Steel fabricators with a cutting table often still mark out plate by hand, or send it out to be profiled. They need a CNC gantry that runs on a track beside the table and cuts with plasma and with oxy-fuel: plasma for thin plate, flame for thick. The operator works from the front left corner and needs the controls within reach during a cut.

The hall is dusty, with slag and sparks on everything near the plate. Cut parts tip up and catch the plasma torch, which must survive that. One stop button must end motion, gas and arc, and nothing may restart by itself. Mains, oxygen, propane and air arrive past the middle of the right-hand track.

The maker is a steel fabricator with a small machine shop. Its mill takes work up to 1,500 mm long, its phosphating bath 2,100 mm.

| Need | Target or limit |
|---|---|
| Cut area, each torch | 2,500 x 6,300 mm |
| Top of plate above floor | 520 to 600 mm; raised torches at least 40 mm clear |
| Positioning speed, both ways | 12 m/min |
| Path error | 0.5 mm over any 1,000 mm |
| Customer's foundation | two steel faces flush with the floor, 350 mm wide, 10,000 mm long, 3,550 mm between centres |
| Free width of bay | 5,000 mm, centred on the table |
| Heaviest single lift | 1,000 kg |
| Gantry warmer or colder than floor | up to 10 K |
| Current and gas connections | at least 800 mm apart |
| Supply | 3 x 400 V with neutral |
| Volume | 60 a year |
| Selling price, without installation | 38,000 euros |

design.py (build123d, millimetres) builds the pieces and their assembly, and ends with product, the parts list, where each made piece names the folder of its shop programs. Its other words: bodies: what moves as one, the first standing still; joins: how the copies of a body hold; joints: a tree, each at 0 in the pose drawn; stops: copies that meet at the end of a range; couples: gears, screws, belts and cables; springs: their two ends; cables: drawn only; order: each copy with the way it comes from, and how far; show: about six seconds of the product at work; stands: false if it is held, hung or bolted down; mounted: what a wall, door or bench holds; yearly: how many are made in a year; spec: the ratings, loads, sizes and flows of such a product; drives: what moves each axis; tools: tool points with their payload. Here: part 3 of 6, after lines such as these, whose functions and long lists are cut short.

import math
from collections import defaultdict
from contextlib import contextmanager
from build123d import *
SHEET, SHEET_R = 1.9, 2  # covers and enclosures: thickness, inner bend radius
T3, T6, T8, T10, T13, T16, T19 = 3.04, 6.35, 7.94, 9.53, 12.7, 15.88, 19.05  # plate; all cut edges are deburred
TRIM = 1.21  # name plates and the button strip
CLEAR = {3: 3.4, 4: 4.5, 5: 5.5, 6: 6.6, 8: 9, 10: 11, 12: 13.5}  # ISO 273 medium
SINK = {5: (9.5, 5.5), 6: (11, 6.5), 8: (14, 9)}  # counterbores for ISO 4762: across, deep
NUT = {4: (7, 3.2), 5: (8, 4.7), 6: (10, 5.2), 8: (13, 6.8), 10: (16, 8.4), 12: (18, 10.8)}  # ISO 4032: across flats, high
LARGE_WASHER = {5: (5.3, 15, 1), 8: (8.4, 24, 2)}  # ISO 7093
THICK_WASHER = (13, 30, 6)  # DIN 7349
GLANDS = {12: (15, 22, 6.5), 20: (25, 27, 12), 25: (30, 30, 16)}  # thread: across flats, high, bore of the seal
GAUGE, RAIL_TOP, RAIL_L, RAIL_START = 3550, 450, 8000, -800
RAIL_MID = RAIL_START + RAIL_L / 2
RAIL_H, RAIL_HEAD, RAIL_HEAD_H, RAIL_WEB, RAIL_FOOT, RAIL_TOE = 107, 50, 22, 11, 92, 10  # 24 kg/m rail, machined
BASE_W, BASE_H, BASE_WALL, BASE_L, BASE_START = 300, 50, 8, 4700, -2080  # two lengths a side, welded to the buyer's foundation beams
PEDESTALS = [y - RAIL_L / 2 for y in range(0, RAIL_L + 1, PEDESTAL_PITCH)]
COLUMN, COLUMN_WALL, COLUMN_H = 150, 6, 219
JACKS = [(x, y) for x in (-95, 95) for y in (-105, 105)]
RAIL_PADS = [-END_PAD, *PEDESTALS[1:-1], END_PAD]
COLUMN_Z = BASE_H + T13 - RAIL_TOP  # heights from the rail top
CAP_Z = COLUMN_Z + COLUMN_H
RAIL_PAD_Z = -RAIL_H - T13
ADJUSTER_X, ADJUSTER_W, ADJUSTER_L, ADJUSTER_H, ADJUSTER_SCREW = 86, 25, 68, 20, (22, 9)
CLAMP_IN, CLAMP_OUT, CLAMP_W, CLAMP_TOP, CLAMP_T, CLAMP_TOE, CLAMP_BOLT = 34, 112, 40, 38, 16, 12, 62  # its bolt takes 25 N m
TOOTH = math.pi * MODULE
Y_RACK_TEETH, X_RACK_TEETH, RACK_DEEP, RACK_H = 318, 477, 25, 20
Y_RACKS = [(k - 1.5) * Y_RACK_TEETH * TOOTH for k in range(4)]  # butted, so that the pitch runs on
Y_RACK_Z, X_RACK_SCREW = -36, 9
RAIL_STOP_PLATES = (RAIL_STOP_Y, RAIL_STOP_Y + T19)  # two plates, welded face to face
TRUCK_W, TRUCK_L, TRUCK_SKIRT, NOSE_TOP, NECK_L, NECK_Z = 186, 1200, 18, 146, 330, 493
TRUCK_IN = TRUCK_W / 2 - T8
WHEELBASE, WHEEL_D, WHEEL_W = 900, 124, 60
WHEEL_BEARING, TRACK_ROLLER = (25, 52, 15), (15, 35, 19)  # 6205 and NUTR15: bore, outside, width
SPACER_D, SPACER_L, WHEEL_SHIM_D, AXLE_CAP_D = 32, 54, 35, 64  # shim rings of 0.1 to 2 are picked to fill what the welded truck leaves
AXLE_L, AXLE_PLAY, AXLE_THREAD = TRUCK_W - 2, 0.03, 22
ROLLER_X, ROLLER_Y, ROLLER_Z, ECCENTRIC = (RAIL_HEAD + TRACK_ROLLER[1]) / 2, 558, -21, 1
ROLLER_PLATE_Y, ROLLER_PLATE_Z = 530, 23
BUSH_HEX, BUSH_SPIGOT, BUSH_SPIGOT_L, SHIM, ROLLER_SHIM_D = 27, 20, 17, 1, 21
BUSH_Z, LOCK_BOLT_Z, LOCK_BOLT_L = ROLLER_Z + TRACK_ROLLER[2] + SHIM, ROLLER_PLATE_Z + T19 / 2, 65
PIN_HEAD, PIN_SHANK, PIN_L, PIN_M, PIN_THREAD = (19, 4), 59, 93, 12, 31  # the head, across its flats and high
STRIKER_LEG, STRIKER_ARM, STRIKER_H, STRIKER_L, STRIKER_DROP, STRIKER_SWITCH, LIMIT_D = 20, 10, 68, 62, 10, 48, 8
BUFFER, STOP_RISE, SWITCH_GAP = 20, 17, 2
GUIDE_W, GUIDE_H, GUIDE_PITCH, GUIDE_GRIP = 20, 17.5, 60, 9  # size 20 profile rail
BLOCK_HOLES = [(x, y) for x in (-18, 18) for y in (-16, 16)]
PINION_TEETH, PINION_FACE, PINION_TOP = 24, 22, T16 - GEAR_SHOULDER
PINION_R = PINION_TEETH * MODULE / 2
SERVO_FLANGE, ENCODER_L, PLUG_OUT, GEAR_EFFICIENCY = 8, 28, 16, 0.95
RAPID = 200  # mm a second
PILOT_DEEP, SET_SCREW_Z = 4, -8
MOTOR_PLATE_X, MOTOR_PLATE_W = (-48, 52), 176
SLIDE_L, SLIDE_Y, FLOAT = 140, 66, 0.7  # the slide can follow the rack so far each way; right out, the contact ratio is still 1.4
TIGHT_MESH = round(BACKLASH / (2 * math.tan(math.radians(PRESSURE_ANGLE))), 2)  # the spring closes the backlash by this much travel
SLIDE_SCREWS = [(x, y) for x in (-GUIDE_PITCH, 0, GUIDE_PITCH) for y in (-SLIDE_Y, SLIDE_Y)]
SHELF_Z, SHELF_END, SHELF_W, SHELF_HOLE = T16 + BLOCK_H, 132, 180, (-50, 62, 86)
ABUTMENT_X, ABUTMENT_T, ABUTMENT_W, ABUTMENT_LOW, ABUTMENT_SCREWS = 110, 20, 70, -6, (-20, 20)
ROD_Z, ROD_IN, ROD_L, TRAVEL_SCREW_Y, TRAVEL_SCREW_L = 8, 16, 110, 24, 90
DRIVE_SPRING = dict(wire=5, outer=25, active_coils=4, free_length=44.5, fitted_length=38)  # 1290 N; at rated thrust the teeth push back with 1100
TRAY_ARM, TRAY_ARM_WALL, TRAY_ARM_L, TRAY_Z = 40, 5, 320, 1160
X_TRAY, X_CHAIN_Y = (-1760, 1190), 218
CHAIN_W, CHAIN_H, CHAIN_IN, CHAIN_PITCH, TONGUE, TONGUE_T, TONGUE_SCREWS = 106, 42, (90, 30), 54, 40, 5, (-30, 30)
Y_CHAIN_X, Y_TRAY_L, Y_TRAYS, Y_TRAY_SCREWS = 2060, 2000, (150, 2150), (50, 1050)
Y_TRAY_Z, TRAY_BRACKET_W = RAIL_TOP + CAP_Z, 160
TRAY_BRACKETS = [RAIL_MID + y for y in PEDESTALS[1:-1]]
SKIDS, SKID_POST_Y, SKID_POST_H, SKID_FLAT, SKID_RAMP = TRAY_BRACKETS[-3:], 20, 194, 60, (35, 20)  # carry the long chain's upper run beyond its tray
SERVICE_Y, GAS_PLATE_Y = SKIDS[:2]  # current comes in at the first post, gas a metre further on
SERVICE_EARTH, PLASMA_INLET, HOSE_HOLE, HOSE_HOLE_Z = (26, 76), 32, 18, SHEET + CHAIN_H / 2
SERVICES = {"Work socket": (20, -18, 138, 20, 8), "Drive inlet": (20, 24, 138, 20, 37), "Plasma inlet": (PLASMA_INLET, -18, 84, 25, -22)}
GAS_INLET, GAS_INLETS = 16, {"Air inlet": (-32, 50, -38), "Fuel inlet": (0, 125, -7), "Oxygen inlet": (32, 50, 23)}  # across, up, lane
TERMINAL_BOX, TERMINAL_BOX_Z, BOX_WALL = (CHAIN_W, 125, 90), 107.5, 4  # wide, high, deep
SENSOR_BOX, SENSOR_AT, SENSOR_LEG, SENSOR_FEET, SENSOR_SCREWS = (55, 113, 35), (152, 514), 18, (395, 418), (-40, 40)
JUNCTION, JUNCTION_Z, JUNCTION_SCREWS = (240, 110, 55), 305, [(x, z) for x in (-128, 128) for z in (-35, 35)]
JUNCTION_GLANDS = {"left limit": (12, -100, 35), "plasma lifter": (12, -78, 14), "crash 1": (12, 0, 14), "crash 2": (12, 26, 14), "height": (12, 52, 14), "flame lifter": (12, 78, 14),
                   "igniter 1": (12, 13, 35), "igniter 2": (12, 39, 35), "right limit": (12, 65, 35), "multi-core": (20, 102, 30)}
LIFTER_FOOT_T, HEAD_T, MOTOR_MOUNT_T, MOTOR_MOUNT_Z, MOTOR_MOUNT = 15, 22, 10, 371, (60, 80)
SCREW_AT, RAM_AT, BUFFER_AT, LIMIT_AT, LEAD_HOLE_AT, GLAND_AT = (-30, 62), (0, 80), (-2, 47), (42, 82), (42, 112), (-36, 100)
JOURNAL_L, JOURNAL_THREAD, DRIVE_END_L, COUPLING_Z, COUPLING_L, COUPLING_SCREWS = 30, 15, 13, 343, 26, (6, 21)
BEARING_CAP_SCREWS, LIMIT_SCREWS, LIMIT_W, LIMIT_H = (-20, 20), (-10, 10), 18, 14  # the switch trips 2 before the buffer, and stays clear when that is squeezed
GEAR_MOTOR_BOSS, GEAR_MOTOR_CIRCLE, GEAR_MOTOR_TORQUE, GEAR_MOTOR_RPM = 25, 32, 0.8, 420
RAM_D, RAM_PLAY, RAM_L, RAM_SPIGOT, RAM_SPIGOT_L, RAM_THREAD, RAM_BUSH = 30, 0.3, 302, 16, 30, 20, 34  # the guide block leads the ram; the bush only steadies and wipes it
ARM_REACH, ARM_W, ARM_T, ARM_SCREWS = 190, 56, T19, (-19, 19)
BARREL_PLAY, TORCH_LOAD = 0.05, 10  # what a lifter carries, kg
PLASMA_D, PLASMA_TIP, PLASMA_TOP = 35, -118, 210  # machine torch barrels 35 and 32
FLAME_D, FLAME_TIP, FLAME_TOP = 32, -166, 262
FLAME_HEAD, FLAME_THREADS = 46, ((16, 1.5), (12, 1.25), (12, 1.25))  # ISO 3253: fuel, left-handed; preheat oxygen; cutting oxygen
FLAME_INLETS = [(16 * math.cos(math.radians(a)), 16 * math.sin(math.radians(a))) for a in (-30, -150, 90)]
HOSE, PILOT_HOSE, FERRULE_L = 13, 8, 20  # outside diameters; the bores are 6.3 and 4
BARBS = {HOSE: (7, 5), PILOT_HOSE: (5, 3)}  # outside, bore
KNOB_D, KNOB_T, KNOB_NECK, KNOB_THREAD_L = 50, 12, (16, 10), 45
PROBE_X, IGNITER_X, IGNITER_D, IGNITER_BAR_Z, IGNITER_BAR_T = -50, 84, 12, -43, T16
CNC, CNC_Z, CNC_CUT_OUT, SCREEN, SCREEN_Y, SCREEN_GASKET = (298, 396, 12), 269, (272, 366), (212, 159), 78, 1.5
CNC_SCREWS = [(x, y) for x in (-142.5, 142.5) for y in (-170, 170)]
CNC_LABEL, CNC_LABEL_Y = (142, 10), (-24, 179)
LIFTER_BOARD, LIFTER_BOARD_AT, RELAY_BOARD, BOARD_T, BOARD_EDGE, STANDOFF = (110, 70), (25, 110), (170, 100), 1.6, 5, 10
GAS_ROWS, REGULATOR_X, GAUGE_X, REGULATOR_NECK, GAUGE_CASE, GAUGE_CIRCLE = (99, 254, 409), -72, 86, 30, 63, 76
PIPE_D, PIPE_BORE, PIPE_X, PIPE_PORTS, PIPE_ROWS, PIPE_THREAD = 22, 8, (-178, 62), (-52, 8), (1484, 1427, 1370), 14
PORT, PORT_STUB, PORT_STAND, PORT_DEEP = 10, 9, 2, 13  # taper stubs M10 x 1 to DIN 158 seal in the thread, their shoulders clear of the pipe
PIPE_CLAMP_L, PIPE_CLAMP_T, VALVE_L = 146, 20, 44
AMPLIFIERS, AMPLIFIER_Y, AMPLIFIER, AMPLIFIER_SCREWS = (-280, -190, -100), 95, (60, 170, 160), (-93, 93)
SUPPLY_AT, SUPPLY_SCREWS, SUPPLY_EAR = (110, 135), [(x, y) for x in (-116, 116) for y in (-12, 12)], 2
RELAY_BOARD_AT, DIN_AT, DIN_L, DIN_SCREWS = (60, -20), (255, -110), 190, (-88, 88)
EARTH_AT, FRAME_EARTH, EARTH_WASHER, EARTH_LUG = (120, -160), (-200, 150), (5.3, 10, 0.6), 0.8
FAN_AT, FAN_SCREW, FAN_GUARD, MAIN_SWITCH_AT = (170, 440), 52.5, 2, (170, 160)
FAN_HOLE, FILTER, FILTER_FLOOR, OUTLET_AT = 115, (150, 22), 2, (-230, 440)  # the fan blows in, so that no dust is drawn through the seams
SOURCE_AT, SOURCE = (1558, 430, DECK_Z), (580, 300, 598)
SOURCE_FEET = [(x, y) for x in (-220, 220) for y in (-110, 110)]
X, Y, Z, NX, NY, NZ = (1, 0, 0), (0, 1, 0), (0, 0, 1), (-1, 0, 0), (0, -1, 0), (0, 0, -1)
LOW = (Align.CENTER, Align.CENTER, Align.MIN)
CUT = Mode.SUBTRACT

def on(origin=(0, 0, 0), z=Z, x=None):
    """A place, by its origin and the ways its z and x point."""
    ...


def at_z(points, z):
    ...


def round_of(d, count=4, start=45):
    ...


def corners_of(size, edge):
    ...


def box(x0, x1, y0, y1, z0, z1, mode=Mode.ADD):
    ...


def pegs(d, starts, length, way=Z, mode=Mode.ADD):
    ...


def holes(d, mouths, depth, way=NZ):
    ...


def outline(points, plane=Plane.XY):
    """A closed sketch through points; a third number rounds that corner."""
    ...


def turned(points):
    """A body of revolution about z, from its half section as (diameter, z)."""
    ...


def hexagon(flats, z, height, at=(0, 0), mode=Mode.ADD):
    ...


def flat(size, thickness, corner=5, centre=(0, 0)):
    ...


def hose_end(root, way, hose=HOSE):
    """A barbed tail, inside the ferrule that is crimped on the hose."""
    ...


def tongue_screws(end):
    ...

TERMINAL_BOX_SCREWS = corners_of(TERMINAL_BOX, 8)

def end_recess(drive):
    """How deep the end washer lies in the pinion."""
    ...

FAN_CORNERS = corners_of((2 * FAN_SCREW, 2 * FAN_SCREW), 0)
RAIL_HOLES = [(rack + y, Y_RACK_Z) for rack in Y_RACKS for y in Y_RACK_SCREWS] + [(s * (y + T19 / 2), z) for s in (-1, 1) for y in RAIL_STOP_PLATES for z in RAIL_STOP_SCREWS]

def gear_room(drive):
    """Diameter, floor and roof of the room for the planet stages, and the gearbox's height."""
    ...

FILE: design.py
def make_lifter_gearbox():
    with BuildPart() as part:
        turned([(0, -2.5), (GEAR_MOTOR_BOSS - 0.05, -2.5), (GEAR_MOTOR_BOSS - 0.05, 0), (42, 0), (42, 41.5), (0, 41.5)])
        holes(8.1, [(0, 0, -2.5)], 12, Z)
        holes(20, [(0, 0, 9.5)], 6.2, Z)
        holes(4, at_z(round_of(GEAR_MOTOR_CIRCLE), 0), 8, Z)
    return part.part


MOTOR_PLUG = (GLAND_AT[0] - SCREW_AT[0], GLAND_AT[1] - SCREW_AT[1], 48, 76)  # the terminal box on the motor: x, y, underside, top


def make_lifter_motor():
    x, y, low, top = MOTOR_PLUG
    with BuildPart() as part:
        turned([(0, 41.5), (41.8, 41.5), (41.8, 107), (39, 108.5), (13, 108.5), (13, 110.5), (0, 110.5)])
        box(x - 13, x + 13, 14, y + 10, low, top)
    return part.part


def make_lifter_shaft():
    with BuildPart() as part:
        turned([(0, -22), (7.2, -22), (8, -21.6), (8, 9.6), (19, 9.6), (19, 15.6), (0, 15.6)])
        box(-4, 4, 3, 4, -22, -6, CUT)
    return part.part


def make_coupling():
    with BuildPart() as part:
        turned([(8, 0), (20, 0), (20, COUPLING_L), (8, COUPLING_L)])
        holes(4, [(0, 10, z) for z in COUPLING_SCREWS], 10, NY)
    return part.part


def make_ram_bush():
    with BuildPart() as part:
        turned([(RAM_D + 0.06, 2), (42, 2), (42, 0), (RAM_BUSH + 0.04, 0), (RAM_BUSH + 0.04, 1 - LIFTER_FOOT_T), (RAM_BUSH - 1, -LIFTER_FOOT_T), (RAM_D + 0.06, -LIFTER_FOOT_T)])
    return part.part


def make_chain(loop, radius, fixed, moving):
    """A drag chain along x with its loop toward -x; z = 0 is the middle of the lower run."""
    def band(h):
        with BuildSketch(Plane.XZ) as sketch:
            with BuildLine():
                Polyline((loop, -h), (fixed, -h), (fixed, h), (loop, h))
                ThreePointArc((loop, h), (loop - radius + h, radius), (loop, 2 * radius - h))
                Polyline((loop, 2 * radius - h), (moving, 2 * radius - h), (moving, 2 * radius + h), (loop, 2 * radius + h))
                ThreePointArc((loop, 2 * radius + h), (loop - radius - h, radius), (loop, -h))
            make_face()
        return sketch.sketch

    def station(s):
        turn = min(max((s - (fixed - loop)) / radius, 0), math.pi)
        run = max(fixed - loop - s, 0) + max(s - (fixed - loop) - math.pi * radius, 0)
        return Location((loop + run - radius * math.sin(turn), 0, radius - radius * math.cos(turn)), (0, math.degrees(turn), 0))

    length = fixed + moving - 2 * loop + math.pi * radius
    count = round(length / CHAIN_PITCH)
    pivots = [station(length * (k + 0.5) / count) for k in range(count)]
    h = CHAIN_H / 2
    with BuildPart() as part:
        extrude(band(h), CHAIN_W / 2, both=True)
        for half, mode in ((h, CUT), (h - 3, Mode.ADD), (CHAIN_IN[1] / 2, CUT)):  # the crossbars lie within the side plates
            extrude(band(half), CHAIN_IN[0] / 2, both=True, mode=mode)
        with Locations(*pivots):
            Box(30, CHAIN_IN[0] - 1, CHAIN_H + 6, mode=CUT)  # between the crossbars
            with Locations((0, 0, h), (0, 0, -h)):
                Box(5, CHAIN_W, 10, mode=CUT)  # between the links
            with Locations((0, CHAIN_W / 2, 0), (0, -CHAIN_W / 2, 0)):
                Cylinder(12, 4, rotation=(90, 0, 0), mode=CUT)  # pivots
    return part.part


def make_chain_end():
    with BuildPart() as part:
        extrude(outline([(0, 0), (TONGUE, 0), (TONGUE, TONGUE_T), (8, CHAIN_H), (0, CHAIN_H)], Plane.XZ), CHAIN_W / 2, both=True)
        box(0, TONGUE, -CHAIN_IN[0] / 2, CHAIN_IN[0] / 2, TONGUE_T, CHAIN_H, CUT)
        holes(5, at_z(tongue_screws(0), 0), TONGUE_T, Z)
    return part.part


# ================================================================ torches and gas fittings
def make_plasma_torch():
    d, low = PLASMA_D - BARREL_PLAY, PLASMA_TIP + 30
    with BuildPart() as part:
        turned([(0, low - 10), (24, low - 10), (24, low), (d, low), (d, PLASMA_TOP - 40), (26, PLASMA_TOP - 30), (22, PLASMA_TOP), (0, PLASMA_TOP)])
    return part.part


def make_plasma_shield():
    d, tip = PLASMA_D - BARREL_PLAY, PLASMA_TIP
    with BuildPart() as part:
        turned([(8, tip + 2), (16, tip + 2), (30, tip + 10), (d, tip + 18), (d, tip + 30), (24, tip + 30), (24, tip + 14), (8, tip + 6)])
    return part.part


def make_plasma_nozzle():
    """With the electrode in it."""
    tip = PLASMA_TIP
    with BuildPart() as part:
        turned([(1.5, tip), (6, tip), (8, tip + 2), (8, tip + 6), (20, tip + 12), (20, tip + 20), (0, tip + 20), (0, tip + 6), (1.5, tip + 6)])
    return part.part


def make_flame_torch():
    d, low = FLAME_D - BARREL_PLAY, FLAME_TIP + 59
    with BuildPart() as part:
        turned([(0, low), (26, low), (26, low + 14), (d, low + 18), (d, 140), (FLAME_HEAD, 146), (FLAME_HEAD, 200), (0, 200)])
        pegs(12, at_z(FLAME_INLETS, 200), FLAME_TOP - 200)
        for at, (m, _) in zip(FLAME_INLETS, FLAME_THREADS):
            hexagon(m + 2, FLAME_TOP - 8, 8, at)
            pegs(m, [(*at, FLAME_TOP)], 9)
        for way, z in (((-0.8, -0.6, 0), 160), ((0.8, -0.6, 0), 160), (NY, 186)):  # needle valves
            pegs(12, [(0, 0, z)], 34, way)
            pegs(22, [tuple(Vector(0, 0, z) + Vector(way) * 32)], 9, way)
        holes(16, [(0, 0, low)], 12, Z)
    return part.part


def make_flame_nozzle():
    low = FLAME_TIP + 59
    with BuildPart() as part:
        turned([(1.6, FLAME_TIP), (9, FLAME_TIP), (15, FLAME_TIP + 30), (20, low - 14), (20, low), (16, low), (16, low + 10), (1.6, low + 10)])
    return part.part


def make_clamp_knob():
    neck, high = KNOB_NECK
    with BuildPart() as part:
        turned([(0, -KNOB_THREAD_L), (6, -KNOB_THREAD_L), (8, 1 - KNOB_THREAD_L), (8, 0), (neck, 0), (neck, high), (KNOB_D - 3, high), (KNOB_D, high + 1.5),
                (KNOB_D, high + KNOB_T - 1.5), (KNOB_D - 3, high + KNOB_T), (0, high + KNOB_T)])
    return part.part


ARRESTOR_L = 60


def make_arrestor(m, hose=HOSE):
    root = ARRESTOR_L - FERRULE_L
    with BuildPart() as part:
        hexagon(17 if m < 16 else 19, 0, 14)
        turned([(0, 14), (16.5, 14), (16.5, root - 2), (15, root), (0, root)])
        hose_end((0, 0, root), Z, hose)
        holes(m, [(0, 0, 0)], 11, Z)
        holes(BARBS[hose][1], [(0, 0, 0)], root, Z)
    return part.part


IGNITER_TOP, IGNITER_COIL, SPARK_PLUG = 56, (32, 62), (49, 0, -44)  # the first is where the pilot hose's arrestor seats


def make_igniter_valve():
    d = IGNITER_D - BARREL_PLAY
    with BuildPart() as part:
        turned([(0, -58), (10, -58), (10, -50), (d, -50), (d, 4), (18, 4), (18, IGNITER_TOP), (0, IGNITER_TOP)])
        pegs(FLAME_THREADS[0][0], [(0, 0, IGNITER_TOP)], 9)
        box(0, IGNITER_COIL[0] - 16, -6, 6, 14, 30)
    return part.part


def make_igniter_coil():
    x, top = IGNITER_COIL
    with BuildPart() as part:
        box(x - 16, x + 16, -15, 15, 2, top)
        fillet(part.edges().filter_by(Axis.Z), 4)
    return part.part


def make_igniter_head():
    aim = Vector(-math.sin(math.radians(32)), 0, -math.cos(math.radians(32)))
    with BuildPart() as part:
        pegs(15, [(0, 0, -50)], 18, NZ)
        pegs(9, [(0, 0, -63)], 38, tuple(Vector(0.7, 0, -0.7).normalized()))
        pegs(14, [SPARK_PLUG], 95, tuple(aim))
        pegs(22, [tuple(Vector(SPARK_PLUG) + aim * 80)], 34, tuple(aim))
        holes(16, [tuple(Vector(SPARK_PLUG) + aim * 100)], 14, tuple(aim))
        holes(10, [(0, 0, -50)], 10)
    return part.part


PROBE_TOP = 130


def make_probe_head():
    with BuildPart() as part:
        turned([(5, 0), (12, 0), (12, ARM_T), (20, ARM_T), (20, 60), (14, 66), (14, 110), (9, 114), (9, PROBE_TOP), (0, PROBE_TOP), (0, 50), (5, 50)])
    return part.part


def make_probe_ring():
    low = FLAME_TIP - 6
    with BuildPart() as part:
        pegs(5, [(0, 0, low)], 50 - low)
        pegs(5, [(0, 0, low + 2.5)], -PROBE_X - 26, X)
        pegs(63, [(-PROBE_X, 0, low)], 3)
        holes(40, [(-PROBE_X, 0, low)], 3, Z)
    return part.part


REGULATOR_BACK, REGULATOR_PORT, REGULATOR_SIDE = 62, 14, (36, -34)
REGULATOR_PORTS = [(s * REGULATOR_PORT, 0, -REGULATOR_BACK) for s in (-1, 1)]


def make_regulator():
    """From the panel's face, z toward the operator. The inlet is the rear port toward -x; the side port leads to the gauge."""
    reach, z = REGULATOR_SIDE
    with BuildPart() as part:
        turned([(0, -REGULATOR_BACK), (56, -REGULATOR_BACK), (56, -SHEET), (REGULATOR_NECK, -SHEET), (REGULATOR_NECK, 14), (12, 14), (12, 34), (0, 34)])
        holes(PIPE_THREAD, REGULATOR_PORTS, 13, Z)
        pegs(14, [(0, 0, z)], reach, X)
    return part.part


def make_regulator_nut():
    with BuildPart() as part:
        hexagon(36, 0, 7)
        holes(REGULATOR_NECK, [(0, 0, 7)], 7)
    return part.part


def make_regulator_knob():
    with BuildPart() as part:
        turned([(11.92, 16), (40, 16), (48, 22), (48, 46), (42, 52), (0, 52), (0, 34), (11.92, 34)])
        holes(8, at_z(round_of(52, 10), 52), 36)
    return part.part


GAUGE_BACK = 48


def make_gauge():
    with BuildPart() as part:
        turned([(0, -GAUGE_BACK), (10, -GAUGE_BACK), (10, -28), (GAUGE_CASE, -28), (GAUGE_CASE, 0), (88, 0), (88, 2), (67, 2), (66, 9), (60, 9), (60, 1), (0, 1)])
        holes(CLEAR[4], at_z(round_of(GAUGE_CIRCLE, 3, 90), 2), 2)
    return part.part


def make_gauge_dial(divisions):
    with BuildPart() as part:
        pegs(59.9, [(0, 0, 1)], 2)
        pegs(2, [(0, 0, 3)], 2.5)
        with Locations((0, 0, 3)):
            with PolarLocations(25, divisions + 1, -45, 270, endpoint=True):
                Box(6, 1, 0.8, mode=CUT)
    return part.part


def make_gauge_needle():
    with BuildPart() as part:
        pegs(6, [(0, 0, 3)], 3)
        extrude(outline([(6, 8), (8, 6), (-17, -18), (-18, -17)], Plane.XY.offset(4.5)), 0.8, dir=Z)
        holes(2, [(0, 0, 3)], 2.5, Z)
    return part.part


def make_gas_valve():
    """The tapped end is the inlet, where pressure holds the seat shut; the stub at z = 0 is the outlet. The coil stands toward +x."""
    with BuildPart() as part:
        box(-13, 13, -13, 13, 0, VALVE_L)
        pegs(PIPE_THREAD, [(0, 0, 0)], 11, NZ)
        holes(PIPE_THREAD, [(0, 0, VALVE_L)], 13)
        holes(6, [(0, 0, VALVE_L)], VALVE_L + 11)
    return part.part


COIL_PLUG = (32, 0, -8)


def make_valve_coil():
    with BuildPart() as part:
        box(13, 46, -15, 15, 5, VALVE_L - 5)
        pegs(14, [(46, 0, VALVE_L / 2)], 9, X)
        pegs(14, [COIL_PLUG], 14)
    return part.part


TAIL_L, TAIL_HEX, EXTENSION_L, ELBOW, TEE_BRANCH = 66, 22, 44, (36, 13), (38, 11)


def hose_tail():
    root = TAIL_L - FERRULE_L
    hexagon(19, 0, TAIL_HEX)
    pegs(PIPE_THREAD, [(0, 0, -11)], root + 11)
    hose_end((0, 0, root), Z)
    holes(BARBS[HOSE][1], [(0, 0, -11)], root + 11, Z)


def make_hose_tail():
    with BuildPart() as part:
        hose_tail()
    return part.part


def make_hose_tee():
    """A hose tail with a second one toward +x."""
    reach, z = TEE_BRANCH
    with BuildPart() as part:
        hose_tail()
        pegs(12, [(4, 0, z)], reach - FERRULE_L - 4, X)
        hose_end((reach - FERRULE_L, 0, z), X)
        holes(BARBS[HOSE][1] - 0.5, [(0, 0, z)], reach, X)
    return part.part


def make_pipe_extension():
    """A double nipple, so that the vent valve's inlet faces the pipe."""
    with BuildPart() as part:
        hexagon(19, 0, EXTENSION_L)
        pegs(PIPE_THREAD, [(0, 0, -11)], EXTENSION_L + 22)
        holes(7, [(0, 0, -11)], EXTENSION_L + 22, Z)
    return part.part


def make_vent_cap():
    """Its sintered disc keeps sparks and dust out of the vent valve."""
    with BuildPart() as part:
        hexagon(19, 0, 14)
        pegs(PIPE_THREAD, [(0, 0, 14)], 3)
        holes(PIPE_THREAD, [(0, 0, 0)], 13, Z)
    return part.part


def make_plug(d, length):
    with BuildPart() as part:
        hexagon(d + 4, 0, 5)
        pegs(d, [(0, 0, 0)], length, NZ)
    return part.part


def make_hose_elbow(hose):
    (reach, z), bore = ELBOW, BARBS[hose][1]
    with BuildPart() as part:
        box(-8, 8, -7, 7, 0, z + 8)
        pegs(PORT, [(0, 0, 0)], PORT_STUB, NZ)
        pegs(hose - 1, [(0, 0, z)], reach - FERRULE_L, X)
        hose_end((reach - FERRULE_L, 0, z), X, hose)
        holes(6, [(0, 0, -PORT_STUB)], PORT_STUB + z + 3, Z)
        holes(bore, [(0, 0, z)], reach, X)
    return part.part


INLET_BACK, INLET_THREAD = 25, 15

def inlet(d):
    turned([(0, -INLET_THREAD), (d, -INLET_THREAD), (d, 0), (d + 8, 0), (d + 8, 8), (d + 4, 8), (d + 4, 36), (d - 4, 36), (d - 4, 10), (0, 10)])


def make_inlet(d):
    """A socket in the service plate."""
    with BuildPart() as part:
        inlet(d)
        pegs(d - 3, [(0, 0, 0)], INLET_BACK, NZ)
    return part.part


def make_gas_inlet():
    """A coupling that shuts when its hose is taken off, and lets nothing flow back."""
    with BuildPart() as part:
        inlet(GAS_INLET)
        hose_end((0, 0, -INLET_THREAD), NZ)
        holes(BARBS[HOSE][1], [(0, 0, 10)], INLET_THREAD + 10)
    return part.part


def make_inlet_nut():
    with BuildPart() as part:
        hexagon(PLASMA_INLET + 6, 0, 6)
        holes(PLASMA_INLET, [(0, 0, 6)], 6)
    return part.part


# ================================================================ bought electrics
LIMIT_NUT = STRIKER_H - STOP_RISE - SWITCH_GAP


def make_proximity_switch(d, nut, length):
    """The sensing face is z = 0; nut is where its lock nut sits."""
    with BuildPart() as part:
        pegs(d, [(0, 0, 0)], length)
        hexagon(d + 5, nut, 4)
    return part.part


def make_lifter_switch():
    with BuildPart() as part:
        box(-LIMIT_W / 2, LIMIT_W / 2, -LIMIT_W, LIMIT_W, 0, LIMIT_H)
        holes(CLEAR[3], [(0, y, LIMIT_H) for y in LIMIT_SCREWS], LIMIT_H)
        holes(6.5, [(0, y, LIMIT_H) for y in LIMIT_SCREWS], 4)
    return part.part


def make_gland(m):
    flats, high, bore = GLANDS[m]
    dome = round(1.113 * flats, 1)
    with BuildPart() as part:
        hexagon(flats, 0, 3.5)
        turned([(0, -8), (m, -8), (m, 5.5), (dome, 5.5), (dome, high - 6), (m, high), (0, high)])
        holes(bore, [(0, 0, high)], high + 8)
    return part.part


LID_T = 6


def make_box_lid(size):
    """With its gasket and four captive screws"""
    with BuildPart() as part:
        flat(size, LID_T)
        chamfer(part.edges().group_by(Axis.Z)[-1], 1.5)
        holes(7, at_z(corners_of(size, 8), LID_T), 2)
    return part.part


def make_junction_box():
    """Its glands stand toward +y."""
    (width, height, deep), wall = JUNCTION, BOX_WALL
    with BuildPart() as part:
        flat((width, height), deep - LID_T)
        flat((width + 32, height - 20), 3)  # ears
        box(wall - width / 2, width / 2 - wall, wall - height / 2, height / 2 - wall, wall, deep, CUT)
        box(-105, 45, -30, 0, wall, 34)  # terminals
        box(55, 105, -45, 5, wall, 34)  # ignition module
        for m, x, out in JUNCTION_GLANDS.values():
            holes(m, [(-x, height / 2, out)], wall, NY)
        holes(CLEAR[4], at_z(JUNCTION_SCREWS, 3), 3)
    return part.part


def make_terminal_box():
    """Sealed on the service plate round the sockets' backs; z points away from the plate, and the lid lies toward +x."""
    (width, height, deep), wall = TERMINAL_BOX, BOX_WALL
    with BuildPart() as part:
        flat((width, height), deep, 0)
        box(wall - width / 2, width / 2, wall - height / 2, height / 2 - wall, wall, deep - wall, CUT)
        box(wall - width / 2, width / 2 - wall, wall - height / 2, height / 2 - wall, 0, wall, CUT)
        for x, y in TERMINAL_BOX_SCREWS:
            box(x - 5, x + 5, y - 5, y + 5, 0, 14)
        holes(5, at_z(TERMINAL_BOX_SCREWS, 0), 12, Z)
        for _, y, z, m, _ in SERVICES.values():
            holes(m, [(-y, z - TERMINAL_BOX_Z, deep)], wall)
    return part.part


SENSOR_CAP = 40


def make_height_sensor():
    width, height, deep = SENSOR_BOX
    with BuildPart() as part:
        box(-width / 2, width / 2, -height / 2, height / 2 - SENSOR_CAP, 0, deep)
        box(-width / 2, width / 2, -height / 2, height / 2, 0, 8)
        holes(4, [(0, y, 0) for y in SENSOR_SCREWS], 7, Z)
    return part.part


def make_height_sensor_cap():
    width, height, deep = SENSOR_BOX
    with BuildPart() as part:
        box(-width / 2, width / 2, height / 2 - SENSOR_CAP, height / 2, 8, deep)
        pegs(9, [(0, height / 2 - 14, deep)], 4)
    return part.part


CNC_BACK, KEY_SIZE = 70, (14, 13)
CNC_KEYS = ([(-104 + 18 * i, -95 - 17 * j) for i in range(4) for j in range(5)] + [(-12 + 20 * i, -95 - 18 * j) for i in range(3) for j in range(3)]
            + [(-12 + 20 * i, -160) for i in range(3)] + [(62 + 18 * i, -95 - 17 * j) for i in range(3) for j in range(4)] + [(62, -163)])
SOFT_KEYS = [(-98 + 21.5 * i, -61) for i in range(10)]


def keypad(mode):
    box(-116, 110, -174, -50, CNC[2] - 5, CNC[2] - 3, mode)
    for size, places in ((KEY_SIZE, CNC_KEYS), ((19, 14), SOFT_KEYS)):
        with Locations(*at_z(places, CNC[2] - 3)):
            Box(*size, 4.5, align=LOW, mode=mode)


def pane(room, top, mode=Mode.ADD):
    """The screen's glass, with room round its edge and behind it."""
    w, h = (side / 2 + room for side in SCREEN)
    box(-w, w, SCREEN_Y - h, SCREEN_Y + h, 3.5 - room, top, mode)


def make_cnc():
    """Bezel and shielded case, from the console's face."""
    with BuildPart() as part:
        flat(CNC[:2], CNC[2], 10)
        chamfer(part.edges().group_by(Axis.Z)[-1], 4)
        box(2 - CNC_CUT_OUT[0] / 2, CNC_CUT_OUT[0] / 2 - 2, 2 - CNC_CUT_OUT[1] / 2, CNC_CUT_OUT[1] / 2 - 2, -CNC_BACK, 0)
        box(4 - CNC_CUT_OUT[0] / 2, CNC_CUT_OUT[0] / 2 - 4, 4 - CNC_CUT_OUT[1] / 2, CNC_CUT_OUT[1] / 2 - 4, 2 - CNC_BACK, -2, CUT)
        pane(SCREEN_GASKET, CNC[2], CUT)
        box(-100, 100, -138, -127, -CNC_BACK, 2 - CNC_BACK, CUT)  # sockets
        keypad(CUT)
        box(108, 122, -36, -30, 4, CNC[2], CUT)  # USB
        with Locations(*[(0, y, CNC[2]) for y in CNC_LABEL_Y]):  # recesses for the labels
            Box(*CNC_LABEL, 2, mode=CUT)
        holes(4, at_z(CNC_SCREWS, 0), 7, Z)
    return part.part


def make_cnc_screen():
    with BuildPart() as part:
        pane(0, CNC[2] - 3)
    return part.part


def make_cnc_gasket():
    with BuildPart() as part:
        pane(SCREEN_GASKET, CNC[2] - 3)
        pane(0, CNC[2] - 3, CUT)
    return part.part


def make_cnc_keys():
    with BuildPart() as part:
        keypad(Mode.ADD)
    return part.part


def make_cnc_board():
    with BuildPart() as part:
        box(-115, 115, -150, 150, 10 - CNC_BACK, 10 + BOARD_T - CNC_BACK)
        pegs(7, at_z(corners_of((230, 300), 8), 2 - CNC_BACK), 8)
        box(-20, 20, 0, 40, 10 - CNC_BACK, 22 - CNC_BACK)
        box(-90, 90, -140, -125, 10 - CNC_BACK, 24 - CNC_BACK)
    return part.part


BUTTON_BACK = 50


def make_button_barrel():
    with BuildPart() as part:
        turned([(0, -22), (20, -22), (20, -14), (22, -14), (22, 0), (29.5, 0), (29.5, 10), (27.5, 11), (22.5, 11), (22.5, 2), (0, 2)])
    return part.part


def make_button_cap():
    with BuildPart() as part:
        turned([(0, 2), (22.5, 2), (22.5, 11), (20, 12), (0, 12)])
    return part.part


def make_stop_head():
    with BuildPart() as part:
        turned([(0, 2), (22.5, 2), (22.5, 18), (40, 20), (40, 31), (34, 36), (18, 39), (0, 39)])
    return part.part


def make_contact_block():
    """With the ring that screws on the barrel behind the panel."""
    wall = SHEET + TRIM
    with BuildPart() as part:
        turned([(22, -wall), (29, -wall), (29, -24), (0, -24), (0, -22), (22, -22)])
        box(-15, 15, -19, 19, -BUTTON_BACK, -24)
    return part.part


def make_main_switch_knob():
    with BuildPart() as part:
        turned([(0, -20), (22, -20), (22, 0), (48, 0), (48, 6), (30, 12), (0, 12)])
        box(-22, 22, -5, 5, 12, 30)
    return part.part


def make_main_switch():
    with BuildPart() as part:
        box(-24, 24, -24, 24, -62, -SHEET)
        holes(22, [(0, 0, 0)], 22)
    return part.part


TOGGLE_BACK = 14


def make_toggle_switch():
    with BuildPart() as part:
        box(-4, 4, -6.5, 6.5, -TOGGLE_BACK, -SHEET)
        pegs(6, [(0, 0, -SHEET)], 8)
        pegs(3, [(0, 0, 5)], 12)
    return part.part


def make_toggle_boot():
    with BuildPart() as part:
        hexagon(12, 0, 4)
        turned([(0, 4), (10, 4), (8, 10), (7, 20), (4, 22), (0, 22)])
        holes(6, [(0, 0, 0)], 7, Z)
        holes(3.2, [(0, 0, 0)], 18, Z)
    return part.part


def make_amplifier():
    width, height, deep = AMPLIFIER
    with BuildPart() as part:
        box(-width / 2, width / 2, -height / 2, height / 2, 0, deep)
        flat((width, height + 30), 3)
        with Locations((width / 2, 0, 60)):  # heat sink
            with Locations(*[(0, 0, 10 * k) for k in range(-4, 6)]):
                Box(30, height, 6, mode=CUT)
        box(-18, 18, 50, 70, deep - 2, deep, CUT)  # display
        box(-24, -10, -70, 30, deep, deep + 12)  # terminals
        box(4, 16, -20, 30, deep, deep + 8)  # command socket
        holes(CLEAR[4], [(0, y, 3) for y in AMPLIFIER_SCREWS], 3)
    return part.part


SUPPLY = (215, 115, 30)


def make_power_supply():
    length, width, high = SUPPLY
    with BuildPart() as part:
        flat((length, width), high, 0)
        box(length / 2 - 17, length / 2, 4 - width / 2, width / 2 - 4, 18, high, CUT)  # terminals
        with Locations((-8, 0, high)):
            with GridLocations(14, 0, 12, 1):
                Box(5, 90, 3, mode=CUT)
        flat((length + 32, 40), SUPPLY_EAR)  # brackets
        holes(CLEAR[4], at_z(SUPPLY_SCREWS, 0), SUPPLY_EAR, Z)
    return part.part


DIN_H = 7.5


def make_din_rail():
    """IEC 60715, 35 x 7.5."""
    half = [(13.5, 0), (13.5, DIN_H - 1), (17.5, DIN_H - 1), (17.5, DIN_H), (12.5, DIN_H), (12.5, 1)]
    with BuildPart() as part:
        extrude(outline(half + [(-y, z) for y, z in half[::-1]], Plane.YZ), DIN_L / 2, both=True)
        holes(CLEAR[4], [(x, 0, 1) for x in DIN_SCREWS], 1)
    return part.part


def make_din_unit(width, height, deep):
    """A breaker, contactor or terminal row, with the hooks that catch the rail."""
    with BuildPart() as part:
        box(-width / 2, width / 2, -height / 2, height / 2, DIN_H, 0.65 * deep)
        box(-width / 2, width / 2, -22.5, 22.5, DIN_H, deep)
        box(2 - width / 2, width / 2 - 2, 0, 8, deep, deep + 6)
        for s in (-1, 1):
            extrude(outline([(s * 17.5, DIN_H), (s * 19, DIN_H), (s * 19, 3), (s * 17.7, 3), (s * 17, DIN_H - 1), (s * 17.5, DIN_H - 1)], Plane.YZ), width / 2, both=True)
    return part.part


def make_earth_lug():
    with BuildPart() as part:
        pegs(10, [(0, 0, 0)], EARTH_LUG)
        box(0, 12, -2.5, 2.5, 0, EARTH_LUG)
        pegs(5, [(10, 0, 2.5)], 10, X)
        holes(5.3, [(0, 0, 0)], EARTH_LUG, Z)
    return part.part


def make_fan_guard():
    with BuildPart() as part:
        flat((120, 120), FAN_GUARD)
        holes(FAN_HOLE, [(0, 0, 0)], FAN_GUARD, Z)
        with Locations((0, 0, FAN_GUARD / 2)):
            with GridLocations(8, 0, 14, 1):
                Box(2, 116, FAN_GUARD)
        holes(CLEAR[4], at_z(FAN_CORNERS, 0), FAN_GUARD, Z)
    return part.part


FILTER_WALL, FILTER_BEAD = 2, 0.5


def make_filter_frame():
    """A tray on the cabinet's outside, with a bead on two sides for the louvre."""
    half, high = FILTER[0] / 2 - FILTER_WALL - FILTER_BEAD, FILTER[1] - FILTER_WALL
    with BuildPart() as part:
        box(-half, half, -half, half, 0, high)
        box(FILTER_WALL - half, half - FILTER_WALL, FILTER_WALL - half, half - FILTER_WALL, FILTER_FLOOR, high, CUT)
        box(-half - FILTER_BEAD, half + FILTER_BEAD, -20, 20, 4, 6)
        box(FILTER_WALL - half, half - FILTER_WALL, -20, 20, 4, 6, CUT)
        holes(FAN_HOLE, [(0, 0, 0)], FILTER_FLOOR, Z)
        holes(CLEAR[4], at_z(FAN_CORNERS, 0), FILTER_FLOOR, Z)
    return part.part


def make_filter_mat():
    half = FILTER[0] / 2 - 2 * FILTER_WALL - FILTER_BEAD
    with BuildPart() as part:
        box(-half, half, -half, half, FILTER_FLOOR, FILTER[1] - FILTER_WALL)
        holes(8, at_z(FAN_CORNERS, FILTER_FLOOR), 2.5, Z)  # where it gives way to the screws' heads
    return part.part


def make_filter_louvre():
    """Pulls off, so that the mat is changed from outside."""
    (side, high), inside = FILTER, FILTER[0] / 2 - FILTER_WALL
    with BuildPart() as part:
        flat((side, side), high, 3)
        box(-inside, inside, -inside, inside, 0, high - FILTER_WALL, CUT)
        for s in (-1, 1):
            extrude(outline([(s * inside, 1), (s * (inside - FILTER_BEAD), 3.5), (s * (inside - FILTER_BEAD), 4), (s * inside, 4)], Plane.XZ), 20, both=True)
        with Locations((0, 0, high)):
            with GridLocations(66, 11, 2, 12):
                Box(62, 7, 2 * FILTER_WALL, mode=CUT)
    return part.part


def make_fan():
    with BuildPart() as part:
        flat((120, 120), 25)
        holes(FAN_HOLE, [(0, 0, 25)], 25)
        pegs(42, [(0, 0, 0)], 24)
        with Locations((0, 0, 1.5)):
            Box(118, 4, 3)
            Box(4, 118, 3)
        with Locations((0, 0, 14)):
            with PolarLocations(37, 7):
                Box(36, 22, 1.2, rotation=(35, 0, 0))
        holes(4, at_z(FAN_CORNERS, 0), 25, Z)
    return part.part


# ---------------------------------------------------------------- plasma source; its front looks toward -x
SOURCE_FLOOR, SOURCE_BROW, SOURCE_SKIN, SOURCE_PORT_Z = 20, 468, 1.5, 175
SOURCE_FRONT, SOURCE_PORTS, SOURCE_INLETS = 10 - SOURCE[0] / 2, (-110, 80), [(-90, 85), (20, 85), (90, 150)]
SOURCE_SCREWS = [(-200, 545), (-259, 362), (265, 438)]


def make_source_cover():
    x, y, top = SOURCE[0] / 2, SOURCE[1] / 2, SOURCE[2]
    with BuildPart() as part:
        with BuildSketch(Plane.XZ) as side:
            with BuildLine():
                Polyline((-x, SOURCE_BROW), (SOURCE_FRONT, SOURCE_BROW - 22), (SOURCE_FRONT, SOURCE_FLOOR), (x, SOURCE_FLOOR), (x, top), (65 - x, top))
                RadiusArc((65 - x, top), (-x, SOURCE_BROW), -220)
            make_face()
            fillet(side.vertices().sort_by_distance((x, top, 0))[0], 20)
        extrude(amount=y, both=True)
        extrude(outline([(-x, 0), (x, 0), (x, top - 20), (x - 20, top - SOURCE_SKIN - 5), (x - 20, top - SOURCE_SKIN), (-x, top - SOURCE_SKIN)], Plane.XZ), y - SOURCE_SKIN, both=True, mode=CUT)
        with Locations(*[(-141, 0, 458 - 13.5 * k) for k in range(26)]):  # louvres
            Box(88, 2 * y, 5, mode=CUT)
        for s in (-1, 1):  # cross-head screws
            pegs(9, [(a, s * y, z) for a, z in SOURCE_SCREWS], 3, (0, s, 0))
            with Locations(*[(a, s * (y + 3), z) for a, z in SOURCE_SCREWS]):
                Box(5, 4, 1.2, mode=CUT)
                Box(1.2, 4, 5, mode=CUT)
    return part.part


def make_source_front():
    x, y = SOURCE_FRONT, SOURCE[1] / 2 - SOURCE_SKIN
    top = SOURCE[2] - SOURCE_SKIN
    slope = Vector(-(top - SOURCE_BROW), 0, 50).normalized()
    with BuildPart() as part:
        extrude(outline([(x, SOURCE_FLOOR), (x + 12, SOURCE_FLOOR), (x + 12, SOURCE_BROW - 10), (x + 34, SOURCE_BROW - 10), (x + 78, top), (x + 64, top), (x + 14, SOURCE_BROW), (x, SOURCE_BROW - 12)], Plane.XZ), y, both=True)
        with Locations(*[(x, s * 68, 438 - 15 * k) for s in (-1, 1) for k in range(16)]):  # louvres
            Box(30, 100, 8, mode=CUT)
        pegs(26, [(x + 46, 60, SOURCE_BROW + 80)], 18, tuple(slope))  # current knob
        pegs(16, [(x + 30, 0, SOURCE_BROW + 38)], 12, tuple(slope))
        pegs(36, [(x, port, SOURCE_PORT_Z) for port in SOURCE_PORTS], 24, NX)
    return part.part


def make_source_chassis():
    x, y = SOURCE[0] / 2, SOURCE[1] / 2 - SOURCE_SKIN
    with BuildPart() as part:
        box(SOURCE_FRONT + 12, x, -y, y, SOURCE_FLOOR, SOURCE_FLOOR + 2)
        box(x - 2, x, -y, y, SOURCE_FLOOR, SOURCE[2] - 21)
        box(-200, x, -y, y, 470, 472)
        box(-200, x, -1, 1, SOURCE_FLOOR, 470)
        pegs(40, at_z(SOURCE_FEET, 0), SOURCE_FLOOR)
        pegs(26, [(x, a, z) for a, z in SOURCE_INLETS], 10, X)
        holes(8, at_z(SOURCE_FEET, 0), 16, Z)
        with Locations(*[(x, 0, 250 + 14 * k) for k in range(14)]):  # fan grille
            Box(6, 200, 7, mode=CUT)
    return part.part


def make_source_heat_sink():
    with BuildPart() as part:
        box(-60, 240, -100, -1, 220, 440)
        with Locations(*[(90, -44, 232 + 14 * k) for k in range(15)]):
            Box(300, 86, 9, mode=CUT)
        with Locations(*[(-30 + 48 * i, -103, z) for i in range(6) for z in (270, 390)]):  # transistors
            Box(22, 6, 30)
    return part.part


def make_source_coils():
    """Transformer and choke."""
    with BuildPart() as part:
        box(-150, 200, 20, 130, SOURCE_FLOOR + 2, 50)
        pegs(110, [(120, 75, 50)], 170)
        pegs(70, [(-80, 75, 50)], 210)
    return part.part


def make_source_board():
    with BuildPart() as part:
        box(-170, 250, -120, 120, 482, 482 + BOARD_T)
        pegs(8, [(x, y, 472) for x in (-160, 240) for y in (-110, 110)], 10)
        pegs(45, [(x, y, 483) for x in (140, 200) for y in (-60, 0, 60)], 70)  # link capacitors
        with Locations(*[(x, y, 492) for x in (-110, -30, 50) for y in (-60, 40)]):
            Box(40, 28, 18)
    return part.part


SOURCE_HANDLES = (-190, 245)


def make_source_handle():
    with BuildPart() as part:
        extrude(outline([(-95, 0), (-70, 0), (-60, 34, 16), (60, 34, 16), (70, 0), (95, 0), (80, 52, 30), (-80, 52, 30)], Plane.YZ), 13, both=True)
    return part.part


# ================================================================ assembly
PLACES, BODIES, FASTENERS = defaultdict(list), defaultdict(list), {}
JOINS, ORDER, JOINTS, STOPS, COUPLES, SPRINGS, DRIVES, TOOLS = [], [], [], [], [], [], [], []
BENCH = [(Location(), "track", ORDER)]  # frame, body and steps of what is being built
HERE = Location()
NORM = {"Cap screw": "ISO4762", "Button screw": "ISO7380", "Bolt": "ISO4017", "Set screw": "ISO4026", "Stud": "ROD", "Nut": "ISO4032", "Lock nut": "ISO10511", "Washer": "ISO7089"}


@contextmanager
def within(place=HERE, body=None, steps=None):
    frame, old_body, old_steps = BENCH[-1]
    BENCH.append((frame * place, body or old_body, old_steps if steps is None else steps))
    yield
    BENCH.pop()


def point(*p):
    """A point of the present frame, in the product's."""
    return [round(v, 4) for v in (BENCH[-1][0] * Pos(*p)).position]


def heading(way):
    return [round(a - b, 4) for a, b in zip(point(*way), point(0, 0, 0))]


def lay(name, *places, body=None, **joins):
    """Sets copies down in the present frame, joins them to others, and gives their names."""
    names = []
    for place in places or [HERE]:
        PLACES[name].append(BENCH[-1][0] * place)
        names.append(f"{name}-{len(PLACES[name])}")
    BODIES[body or BENCH[-1][1]] += names
    JOINS.extend([copy, other, kind] for kind, others in joins.items() for other in others for copy in names)
    return names


def step(names, way, travel=100):
    """way is where they come from, or a list of moves from their place outward."""
    move = {"path": [heading(w) for w in way]} if isinstance(way, list) else {"from": heading(way), "travel": travel}
    BENCH[-1][2].append({"put": list(names), **move})
    return names


def put(name, *places, way=Z, travel=100, **words):
    return step(lay(name, *places, **words), way, travel)


@contextmanager
def group(name, way, travel=100):
    """What is built aside, and then fitted as one."""
    name, steps = f"{name} {len(GROUPS) + 1}", []
    GROUPS.append(name)
    with within(steps=steps):
        yield
    BENCH[-1][2].append({"group": name, "steps": steps})
    step(["@" + name], way, travel)


GROUPS = []


def fasten(kind, m, length, seats, out=Z, way=None, **words):
    """Screws, nuts or washers that bear on the seats, and come from the way out. Screws on what moves are set with threadlocker."""
    size = f"M{m}x{length}" if length else f"M{m}"
    FASTENERS[f"{kind} {size}"] = {"bought": f"{NORM[kind]} {size}"}
    return put(f"{kind} {size}", *[on(p, out) for p in seats], way=way or out, travel=(length or 50) + 10, **words)


def bearing(size, place, way, inner, outer, shaft=(), housing=()):
    rings = lay(f"Bearing {size} inner ring", place, body=inner, press=shaft) + lay(f"Bearing {size} outer ring", place, body=outer, press=housing)
    return step(rings, way)


def joint(name, kind, parent, child, at, axis, **words):
    JOINTS.append({"name": name, "type": kind, "on": parent, "moves": child, "at": point(*at), "axis": heading(axis), **words})


def clinch(seats, out, sheet):
    put("Clinch nut", *[on(p, out) for p in seats], way=out, travel=10, press=sheet)


def copies(name, shape):
    return [place * shape for place in PLACES[name]]


def side(s):
    """Turns a right-hand frame into the left-hand one."""
    return Rot(0, 0, 90 - 90 * s)


SIDES = {"left": -1, "right": 1}


# ---------------------------------------------------------------- track
def build_track(s):
    bases = []
    for y in (BASE_START, BASE_START + BASE_L):
        bases += put("Base channel", on((s * GAUGE / 2, y, BASE_H), NZ, Y), weld=bases[:])
    with within(Pos(s * GAUGE / 2, RAIL_MID, RAIL_TOP) * side(s)):
        for y in PEDESTALS:
            foot = put("Pedestal foot", Pos(0, y, COLUMN_Z - T13), weld=[bases[RAIL_MID + s * y > BASE_START + BASE_L]])
            half = put("Column half", on((-COLUMN / 2, y, COLUMN_Z), X, Z), weld=foot)
            half += put("Column half", on((COLUMN / 2, y, COLUMN_Z), NX, Z), weld=foot + half)
            cap = put("Cap plate", Pos(0, y, CAP_Z), weld=half)
            if s > 0 and RAIL_MID + y in TRAY_BRACKETS:
                bracket = put("Tray bracket", Pos(0, y, CAP_Z - T6), way=X, weld=cap)
                if RAIL_MID + y in SKIDS:
                    with within(on((Y_CHAIN_X - GAUGE / 2, y + SKID_POST_Y, CAP_Z), Z, Y)):
                        post = put({SERVICE_Y: "Service plate", GAS_PLATE_Y: "Gas plate"}.get(RAIL_MID + y, "Skid post"), weld=bracket)
                        put("Chain skid", Pos(T8 / 2, 0, SKID_POST_H), weld=post)
        for y, pad_y in zip(PEDESTALS, RAIL_PADS):
            jacks = [(a, y + b) for a, b in JACKS]
            with group("levelling head", Z):
                plate = put("Levelling plate", Pos(0, y, RAIL_PAD_Z - T13))
                pad = put("Rail pad", Pos(0, pad_y, RAIL_PAD_Z), weld=plate)
                put("Adjuster block", *[Pos(0, pad_y, -RAIL_H) * side(k) * Pos(ADJUSTER_X, 0, 0) for k in (-1, 1)], weld=pad)
                fasten("Bolt", 12, 70, at_z(jacks, RAIL_PAD_Z))
                fasten("Nut", 12, 0, at_z(jacks, CAP_Z + T13 + NUT[12][1]), NZ)
            fasten("Nut", 12, 0, at_z(jacks, CAP_Z), NZ)
        with group("rail", Z, 150):
            rail = put("Rail")
            racks = [put("Y rack", on((RAIL_WEB / 2, y, Y_RACK_Z - RACK_H / 2), Z, NY), way=X)[0] for y in Y_RACKS]
            stops = []
            for k in (-1, 1):
                with group("rail stop", X):
                    near, far = (on((0, k * (y + T19 / 2) + T19 / 2, 0), NY) for y in RAIL_STOP_PLATES)
                    stops += put("Rail stop", near)
                    put("Rail stop", far, way=(0, k, 0), weld=stops[-1:])
            fasten("Cap screw", 8, 20, [(-RAIL_WEB / 2, y, z) for y, z in RAIL_HOLES], NX)
        for k in (-1, 1):
            with within(Pos(0, 0, -RAIL_H) * side(k)):
                fasten("Bolt", 8, 70, [(RAIL_FOOT / 2 + 70, y + ADJUSTER_SCREW[0], ADJUSTER_SCREW[1]) for y in RAIL_PADS], X)
                put("Rail clamp", *[Pos(0, y, 0) for y in RAIL_PADS])
                fasten("Bolt", 12, 50, [(CLAMP_BOLT, y, CLAMP_TOP) for y in RAIL_PADS])
    return dict(bases=bases, rail=rail[0], rack=racks[::s][0], stops=stops[::s])


Y_CHAIN_FRAME, X_CHAIN_FRAME = on((Y_CHAIN_X, 0, Y_TRAY_Z), Z, Y), Pos(0, X_CHAIN_Y, TRAY_Z)


def earth_stud(plate):
    fasten("Bolt", 5, 16, [(0, 0, 0)], NZ)
    put("Earth washer", Pos(0, 0, plate), travel=30)
    put("Earth lug", Pos(0, 0, plate + EARTH_WASHER[2]), travel=30)
    fasten("Nut", 5, 0, [(0, 0, plate + EARTH_WASHER[2] + EARTH_LUG)])


SERVICE_FRAME, GAS_PLATE_FRAME = (Y_CHAIN_FRAME * Pos(y + SKID_POST_Y, 0, 0) for y in (SERVICE_Y, GAS_PLATE_Y))
GLAND_NAMES = {12: "Gland", 20: "Gland M20", 25: "Gland M25"}


def build_services():
    with within(Y_CHAIN_FRAME):
        for start in Y_TRAYS:
            put("Y tray", Pos(start, 0, 0))
            fasten("Button screw", 5, 8, [(start + x, 0, SHEET) for x in Y_TRAY_SCREWS])
    with within(SERVICE_FRAME):
        with within(on((T8, *SERVICE_EARTH), NX, Z)):
            earth_stud(T8)
        for name, (_, y, z, _, _) in SERVICES.items():
            put(name, on((T8, y, z), X), way=X)
        put("Inlet nut", on((0, *SERVICES["Plasma inlet"][1:3]), NX), way=NX)
        put("Hose grommet", *[on((T8, lane, HOSE_HOLE_Z), X) for _, _, lane in GAS_INLETS.values()], way=X, travel=20, snap=["Service plate-1"])
        with within(on((0, 0, TERMINAL_BOX_Z), NX, NY)):
            step(lay("Terminal box") + lay("Terminal box lid", on((TERMINAL_BOX[0] / 2, 0, TERMINAL_BOX[2] / 2), X, Z)), Z)
            fasten("Cap screw", 5, 16, at_z(TERMINAL_BOX_SCREWS, -T8), NZ)
        for _, y, z, m, _ in SERVICES.values():
            put(GLAND_NAMES[m], on((-TERMINAL_BOX[2], y, z), NX), way=NX)
    with within(GAS_PLATE_FRAME):
        for name, (y, z, _) in GAS_INLETS.items():
            put(name, on((T8, y, z), X), way=X)


# ---------------------------------------------------------------- sprung drives
def build_drive(drive, spring_name, label, carrier, axis, sense, rack, past_gap):
    """A servo on a slide, its pinion sprung into the rack; past_gap is how far it stands from a tooth gap along its y."""
    n, slide, pinion, rotor = drive["name"], f"{label} drive", f"{label} pinion", f"{label} rotor"
    under = [on((0, y, SHELF_Z), NZ) for y in (-SLIDE_Y, SLIDE_Y)]
    put("Drive guide", *under, way=X, travel=300)
    fasten("Cap screw", 5, 16, at_z(SLIDE_SCREWS, SHELF_Z - GUIDE_GRIP), NZ)
    phase = Rot(0, 0, math.degrees(past_gap % TOOTH / PINION_R))
    top, spring_seat = T16 + gear_room(drive)[3], ABUTMENT_X - DRIVE_SPRING["fitted_length"]
    face, back = MOTOR_PLATE_X[1], ABUTMENT_X + ABUTMENT_T
    (_, _, washer), low = drive["end_washer"], PINION_TOP - drive["pinion_l"]
    with within(body=slide):
        put("Guide block", *under, way=X, travel=300)
        with group("drive", NZ, 400):
            plate = put(f"{n} motor plate")
            output = lay(f"{n} gearbox output", Pos(0, 0, T16) * phase, body=pinion)
            sun = lay(f"{n} gearbox input", Pos(0, 0, T16), body=rotor)
            step(lay(f"{n} gearbox", Pos(0, 0, T16)) + output + sun, Z)
            fasten("Cap screw", drive["screw"], 20, at_z(round_of(drive["circle"]), SINK[drive["screw"]][1]), NZ)
            with within(phase, pinion):
                put(f"{n} key", Pos(0, 0, T16), way=[(5, 0, 0), (0, 0, -60)], press=output)
                wheel = put(f"{n} pinion", Pos(0, 0, low), way=NZ)
                put(f"{n} end washer", Pos(0, 0, low + end_recess(drive) - washer), way=NZ)
                fasten("Button screw", drive["end_screw"], 16, [(0, 0, low + end_recess(drive) - washer)], NZ)  # draws the hub against the shaft's shoulder
                fasten("Set screw", 5, 8, [(drive["shaft"] / 2 + drive["key"][2] - 0.2 + 8, 0, SET_SCREW_Z)], X)
            servo = lay(f"{n} servo", Pos(0, 0, top)) + lay(f"{n} servo rotor", Pos(0, 0, top), body=rotor)
            step(servo + lay(f"{n} encoder", Pos(0, 0, top)), Z)
            fasten("Cap screw", drive["motor_screw"], 16, at_z(round_of(drive["motor_circle"]), top + SERVO_FLANGE))
            fasten("Stud", 8, ROD_L, [(face - ROD_IN + ROD_L, 0, ROD_Z)], X)
            fasten("Nut", 8, 0, [(face, 0, ROD_Z)], X, way=[(120, 0, 0)])  # locks the stud
            fasten("Lock nut", 8, 0, [(spring_seat - LARGE_WASHER[8][2], 0, ROD_Z)], NX, way=[(120, 0, 0)])  # sets the spring
            put("Large washer M8", on((spring_seat - LARGE_WASHER[8][2], 0, ROD_Z), X), way=[(120, 0, 0)])
        fasten("Cap screw", 5, 16, [(x, y + b, SINK[5][1]) for x, y in BLOCK_HOLES for b in (-SLIDE_Y, SLIDE_Y)], NZ)
    spring = put(spring_name, on((spring_seat, 0, ROD_Z), X), way=X)
    put("Spring abutment", Pos(ABUTMENT_X, 0, 0), way=X)
    fasten("Cap screw", 8, 30, [(ABUTMENT_X + ABUTMENT_T / 2, y, SHELF_Z + T13) for y in ABUTMENT_SCREWS])
    # these stand clear of the abutment, so that the spring bears on the teeth and the pinion follows the rack; drawn up, they pull it out of mesh
    for x in (0, NUT[8][1]):
        fasten("Nut", 8, 0, [(back + FLOAT + x, 0, ROD_Z)], X, body=slide)
    with group("travel screw", X):  # keeps the pinion from climbing out
        limit = fasten("Bolt", 6, TRAVEL_SCREW_L, [(face + FLOAT + TRAVEL_SCREW_L, TRAVEL_SCREW_Y, ROD_Z)], X)
        fasten("Nut", 6, 0, [(back, TRAVEL_SCREW_Y, ROD_Z)], X, way=[(-100, 0, 0)])
    joint(f"{label} float", "slide", carrier, slide, (0, 0, 0), X, range=[-TIGHT_MESH, FLOAT])  # on a true rack; where the rack falls away, it goes on to -FLOAT
    STOPS.append({"joint": f"{label} float", "at": -TIGHT_MESH, "between": wheel + [rack]})
    STOPS.append({"joint": f"{label} float", "at": FLOAT, "between": plate + limit})
    SPRINGS.append({"copy": spring[0], "from": [slide, point(spring_seat, 0, ROD_Z)], "to": [carrier, point(ABUTMENT_X, 0, ROD_Z)]})
    for body in (pinion, rotor):
        joint(body, "hinge", slide, body, (0, 0, 0), Z)
    # the pinion runs on from the rack that is named to the lengths that butt on it
    COUPLES.append({"follows": pinion, "drive": axis, "ratio": sense * math.degrees(1 / PINION_R), "between": wheel + [rack]})
    COUPLES.append({"follows": rotor, "drive": pinion, "ratio": drive["ratio"], "between": sun + output, "unit": True})
    force = round(drive["torque"] * drive["ratio"] * GEAR_EFFICIENCY / PINION_R * 1000, -1)
    DRIVES.append({"joint": axis, "by": servo, "rated": force, "peak": force, "speed": RAPID})  # the amplifiers are limited to rated torque


# ---------------------------------------------------------------- trucks
def build_wheel(name, place, rail):
    (_, _, width), half = WHEEL_BEARING, WHEEL_W / 2
    with within(place):
        with group("wheel", NY, 200):
            wheel = put("Wheel", body=name)
            bearing(6205, Pos(0, 0, -half), NZ, "gantry", name, housing=wheel)
            put("Bearing spacer", Pos(0, 0, width - half))
            bearing(6205, Pos(0, 0, half - width), Z, "gantry", name, housing=wheel)
        put("Wheel spacer", on((0, 0, half)), on((0, 0, -half), NZ), way=NY)
        put("Wheel shim", on((0, 0, half + SPACER_L)), on((0, 0, -half - SPACER_L), NZ), way=NY)
        put("Axle", Pos(0, 0, -AXLE_L / 2), travel=250)
        for k, way in ((1, Z), (-1, NZ)):
            put("Axle cap", on((0, 0, k * TRUCK_W / 2), way), way=way)
            fasten("Bolt", 10, 25, [(0, 0, k * (TRUCK_W / 2 + T6))], way)
        joint(name, "hinge", "gantry", name, (0, 0, 0), Z)
    COUPLES.append({"follows": name, "drive": "travel", "between": wheel + [rail], "friction": True})


def build_roller(name, x, eccentric):
    y, top = ROLLER_Y + (ECCENTRIC if eccentric else 0), ROLLER_PLATE_Z + T19
    with group("roller", NZ):
        put("Roller pin", Pos(x, y, ROLLER_Z))
        step(lay("Track roller inner ring", Pos(x, y, ROLLER_Z)) + lay("Track roller outer ring", Pos(x, y, ROLLER_Z), body=name), Z)
        put("Roller shim", Pos(x, y, BUSH_Z - SHIM))
        put("Eccentric bush" if eccentric else "Roller bush", Pos(x, ROLLER_Y, BUSH_Z))
    put("Thick washer", Pos(x, y, top), way=[(0, 0, 31), (0, 100, 0)])  # through the window in the nose
    fasten("Nut", PIN_M, 0, [(x, y, top + THICK_WASHER[2])], way=[(0, 0, 25), (0, 100, 0)])
    joint(name, "hinge", "gantry", name, (x, y, ROLLER_Z), Z)


def truck_frame(s):
    return Pos(s * GAUGE / 2, 0, RAIL_TOP) * side(s)


STRIKER_LANE = TRUCK_IN - T19 / 2
LIMIT_PLACE, LIMIT_L = Pos(STRIKER_SWITCH, 0, STOP_RISE + SWITCH_GAP), 70
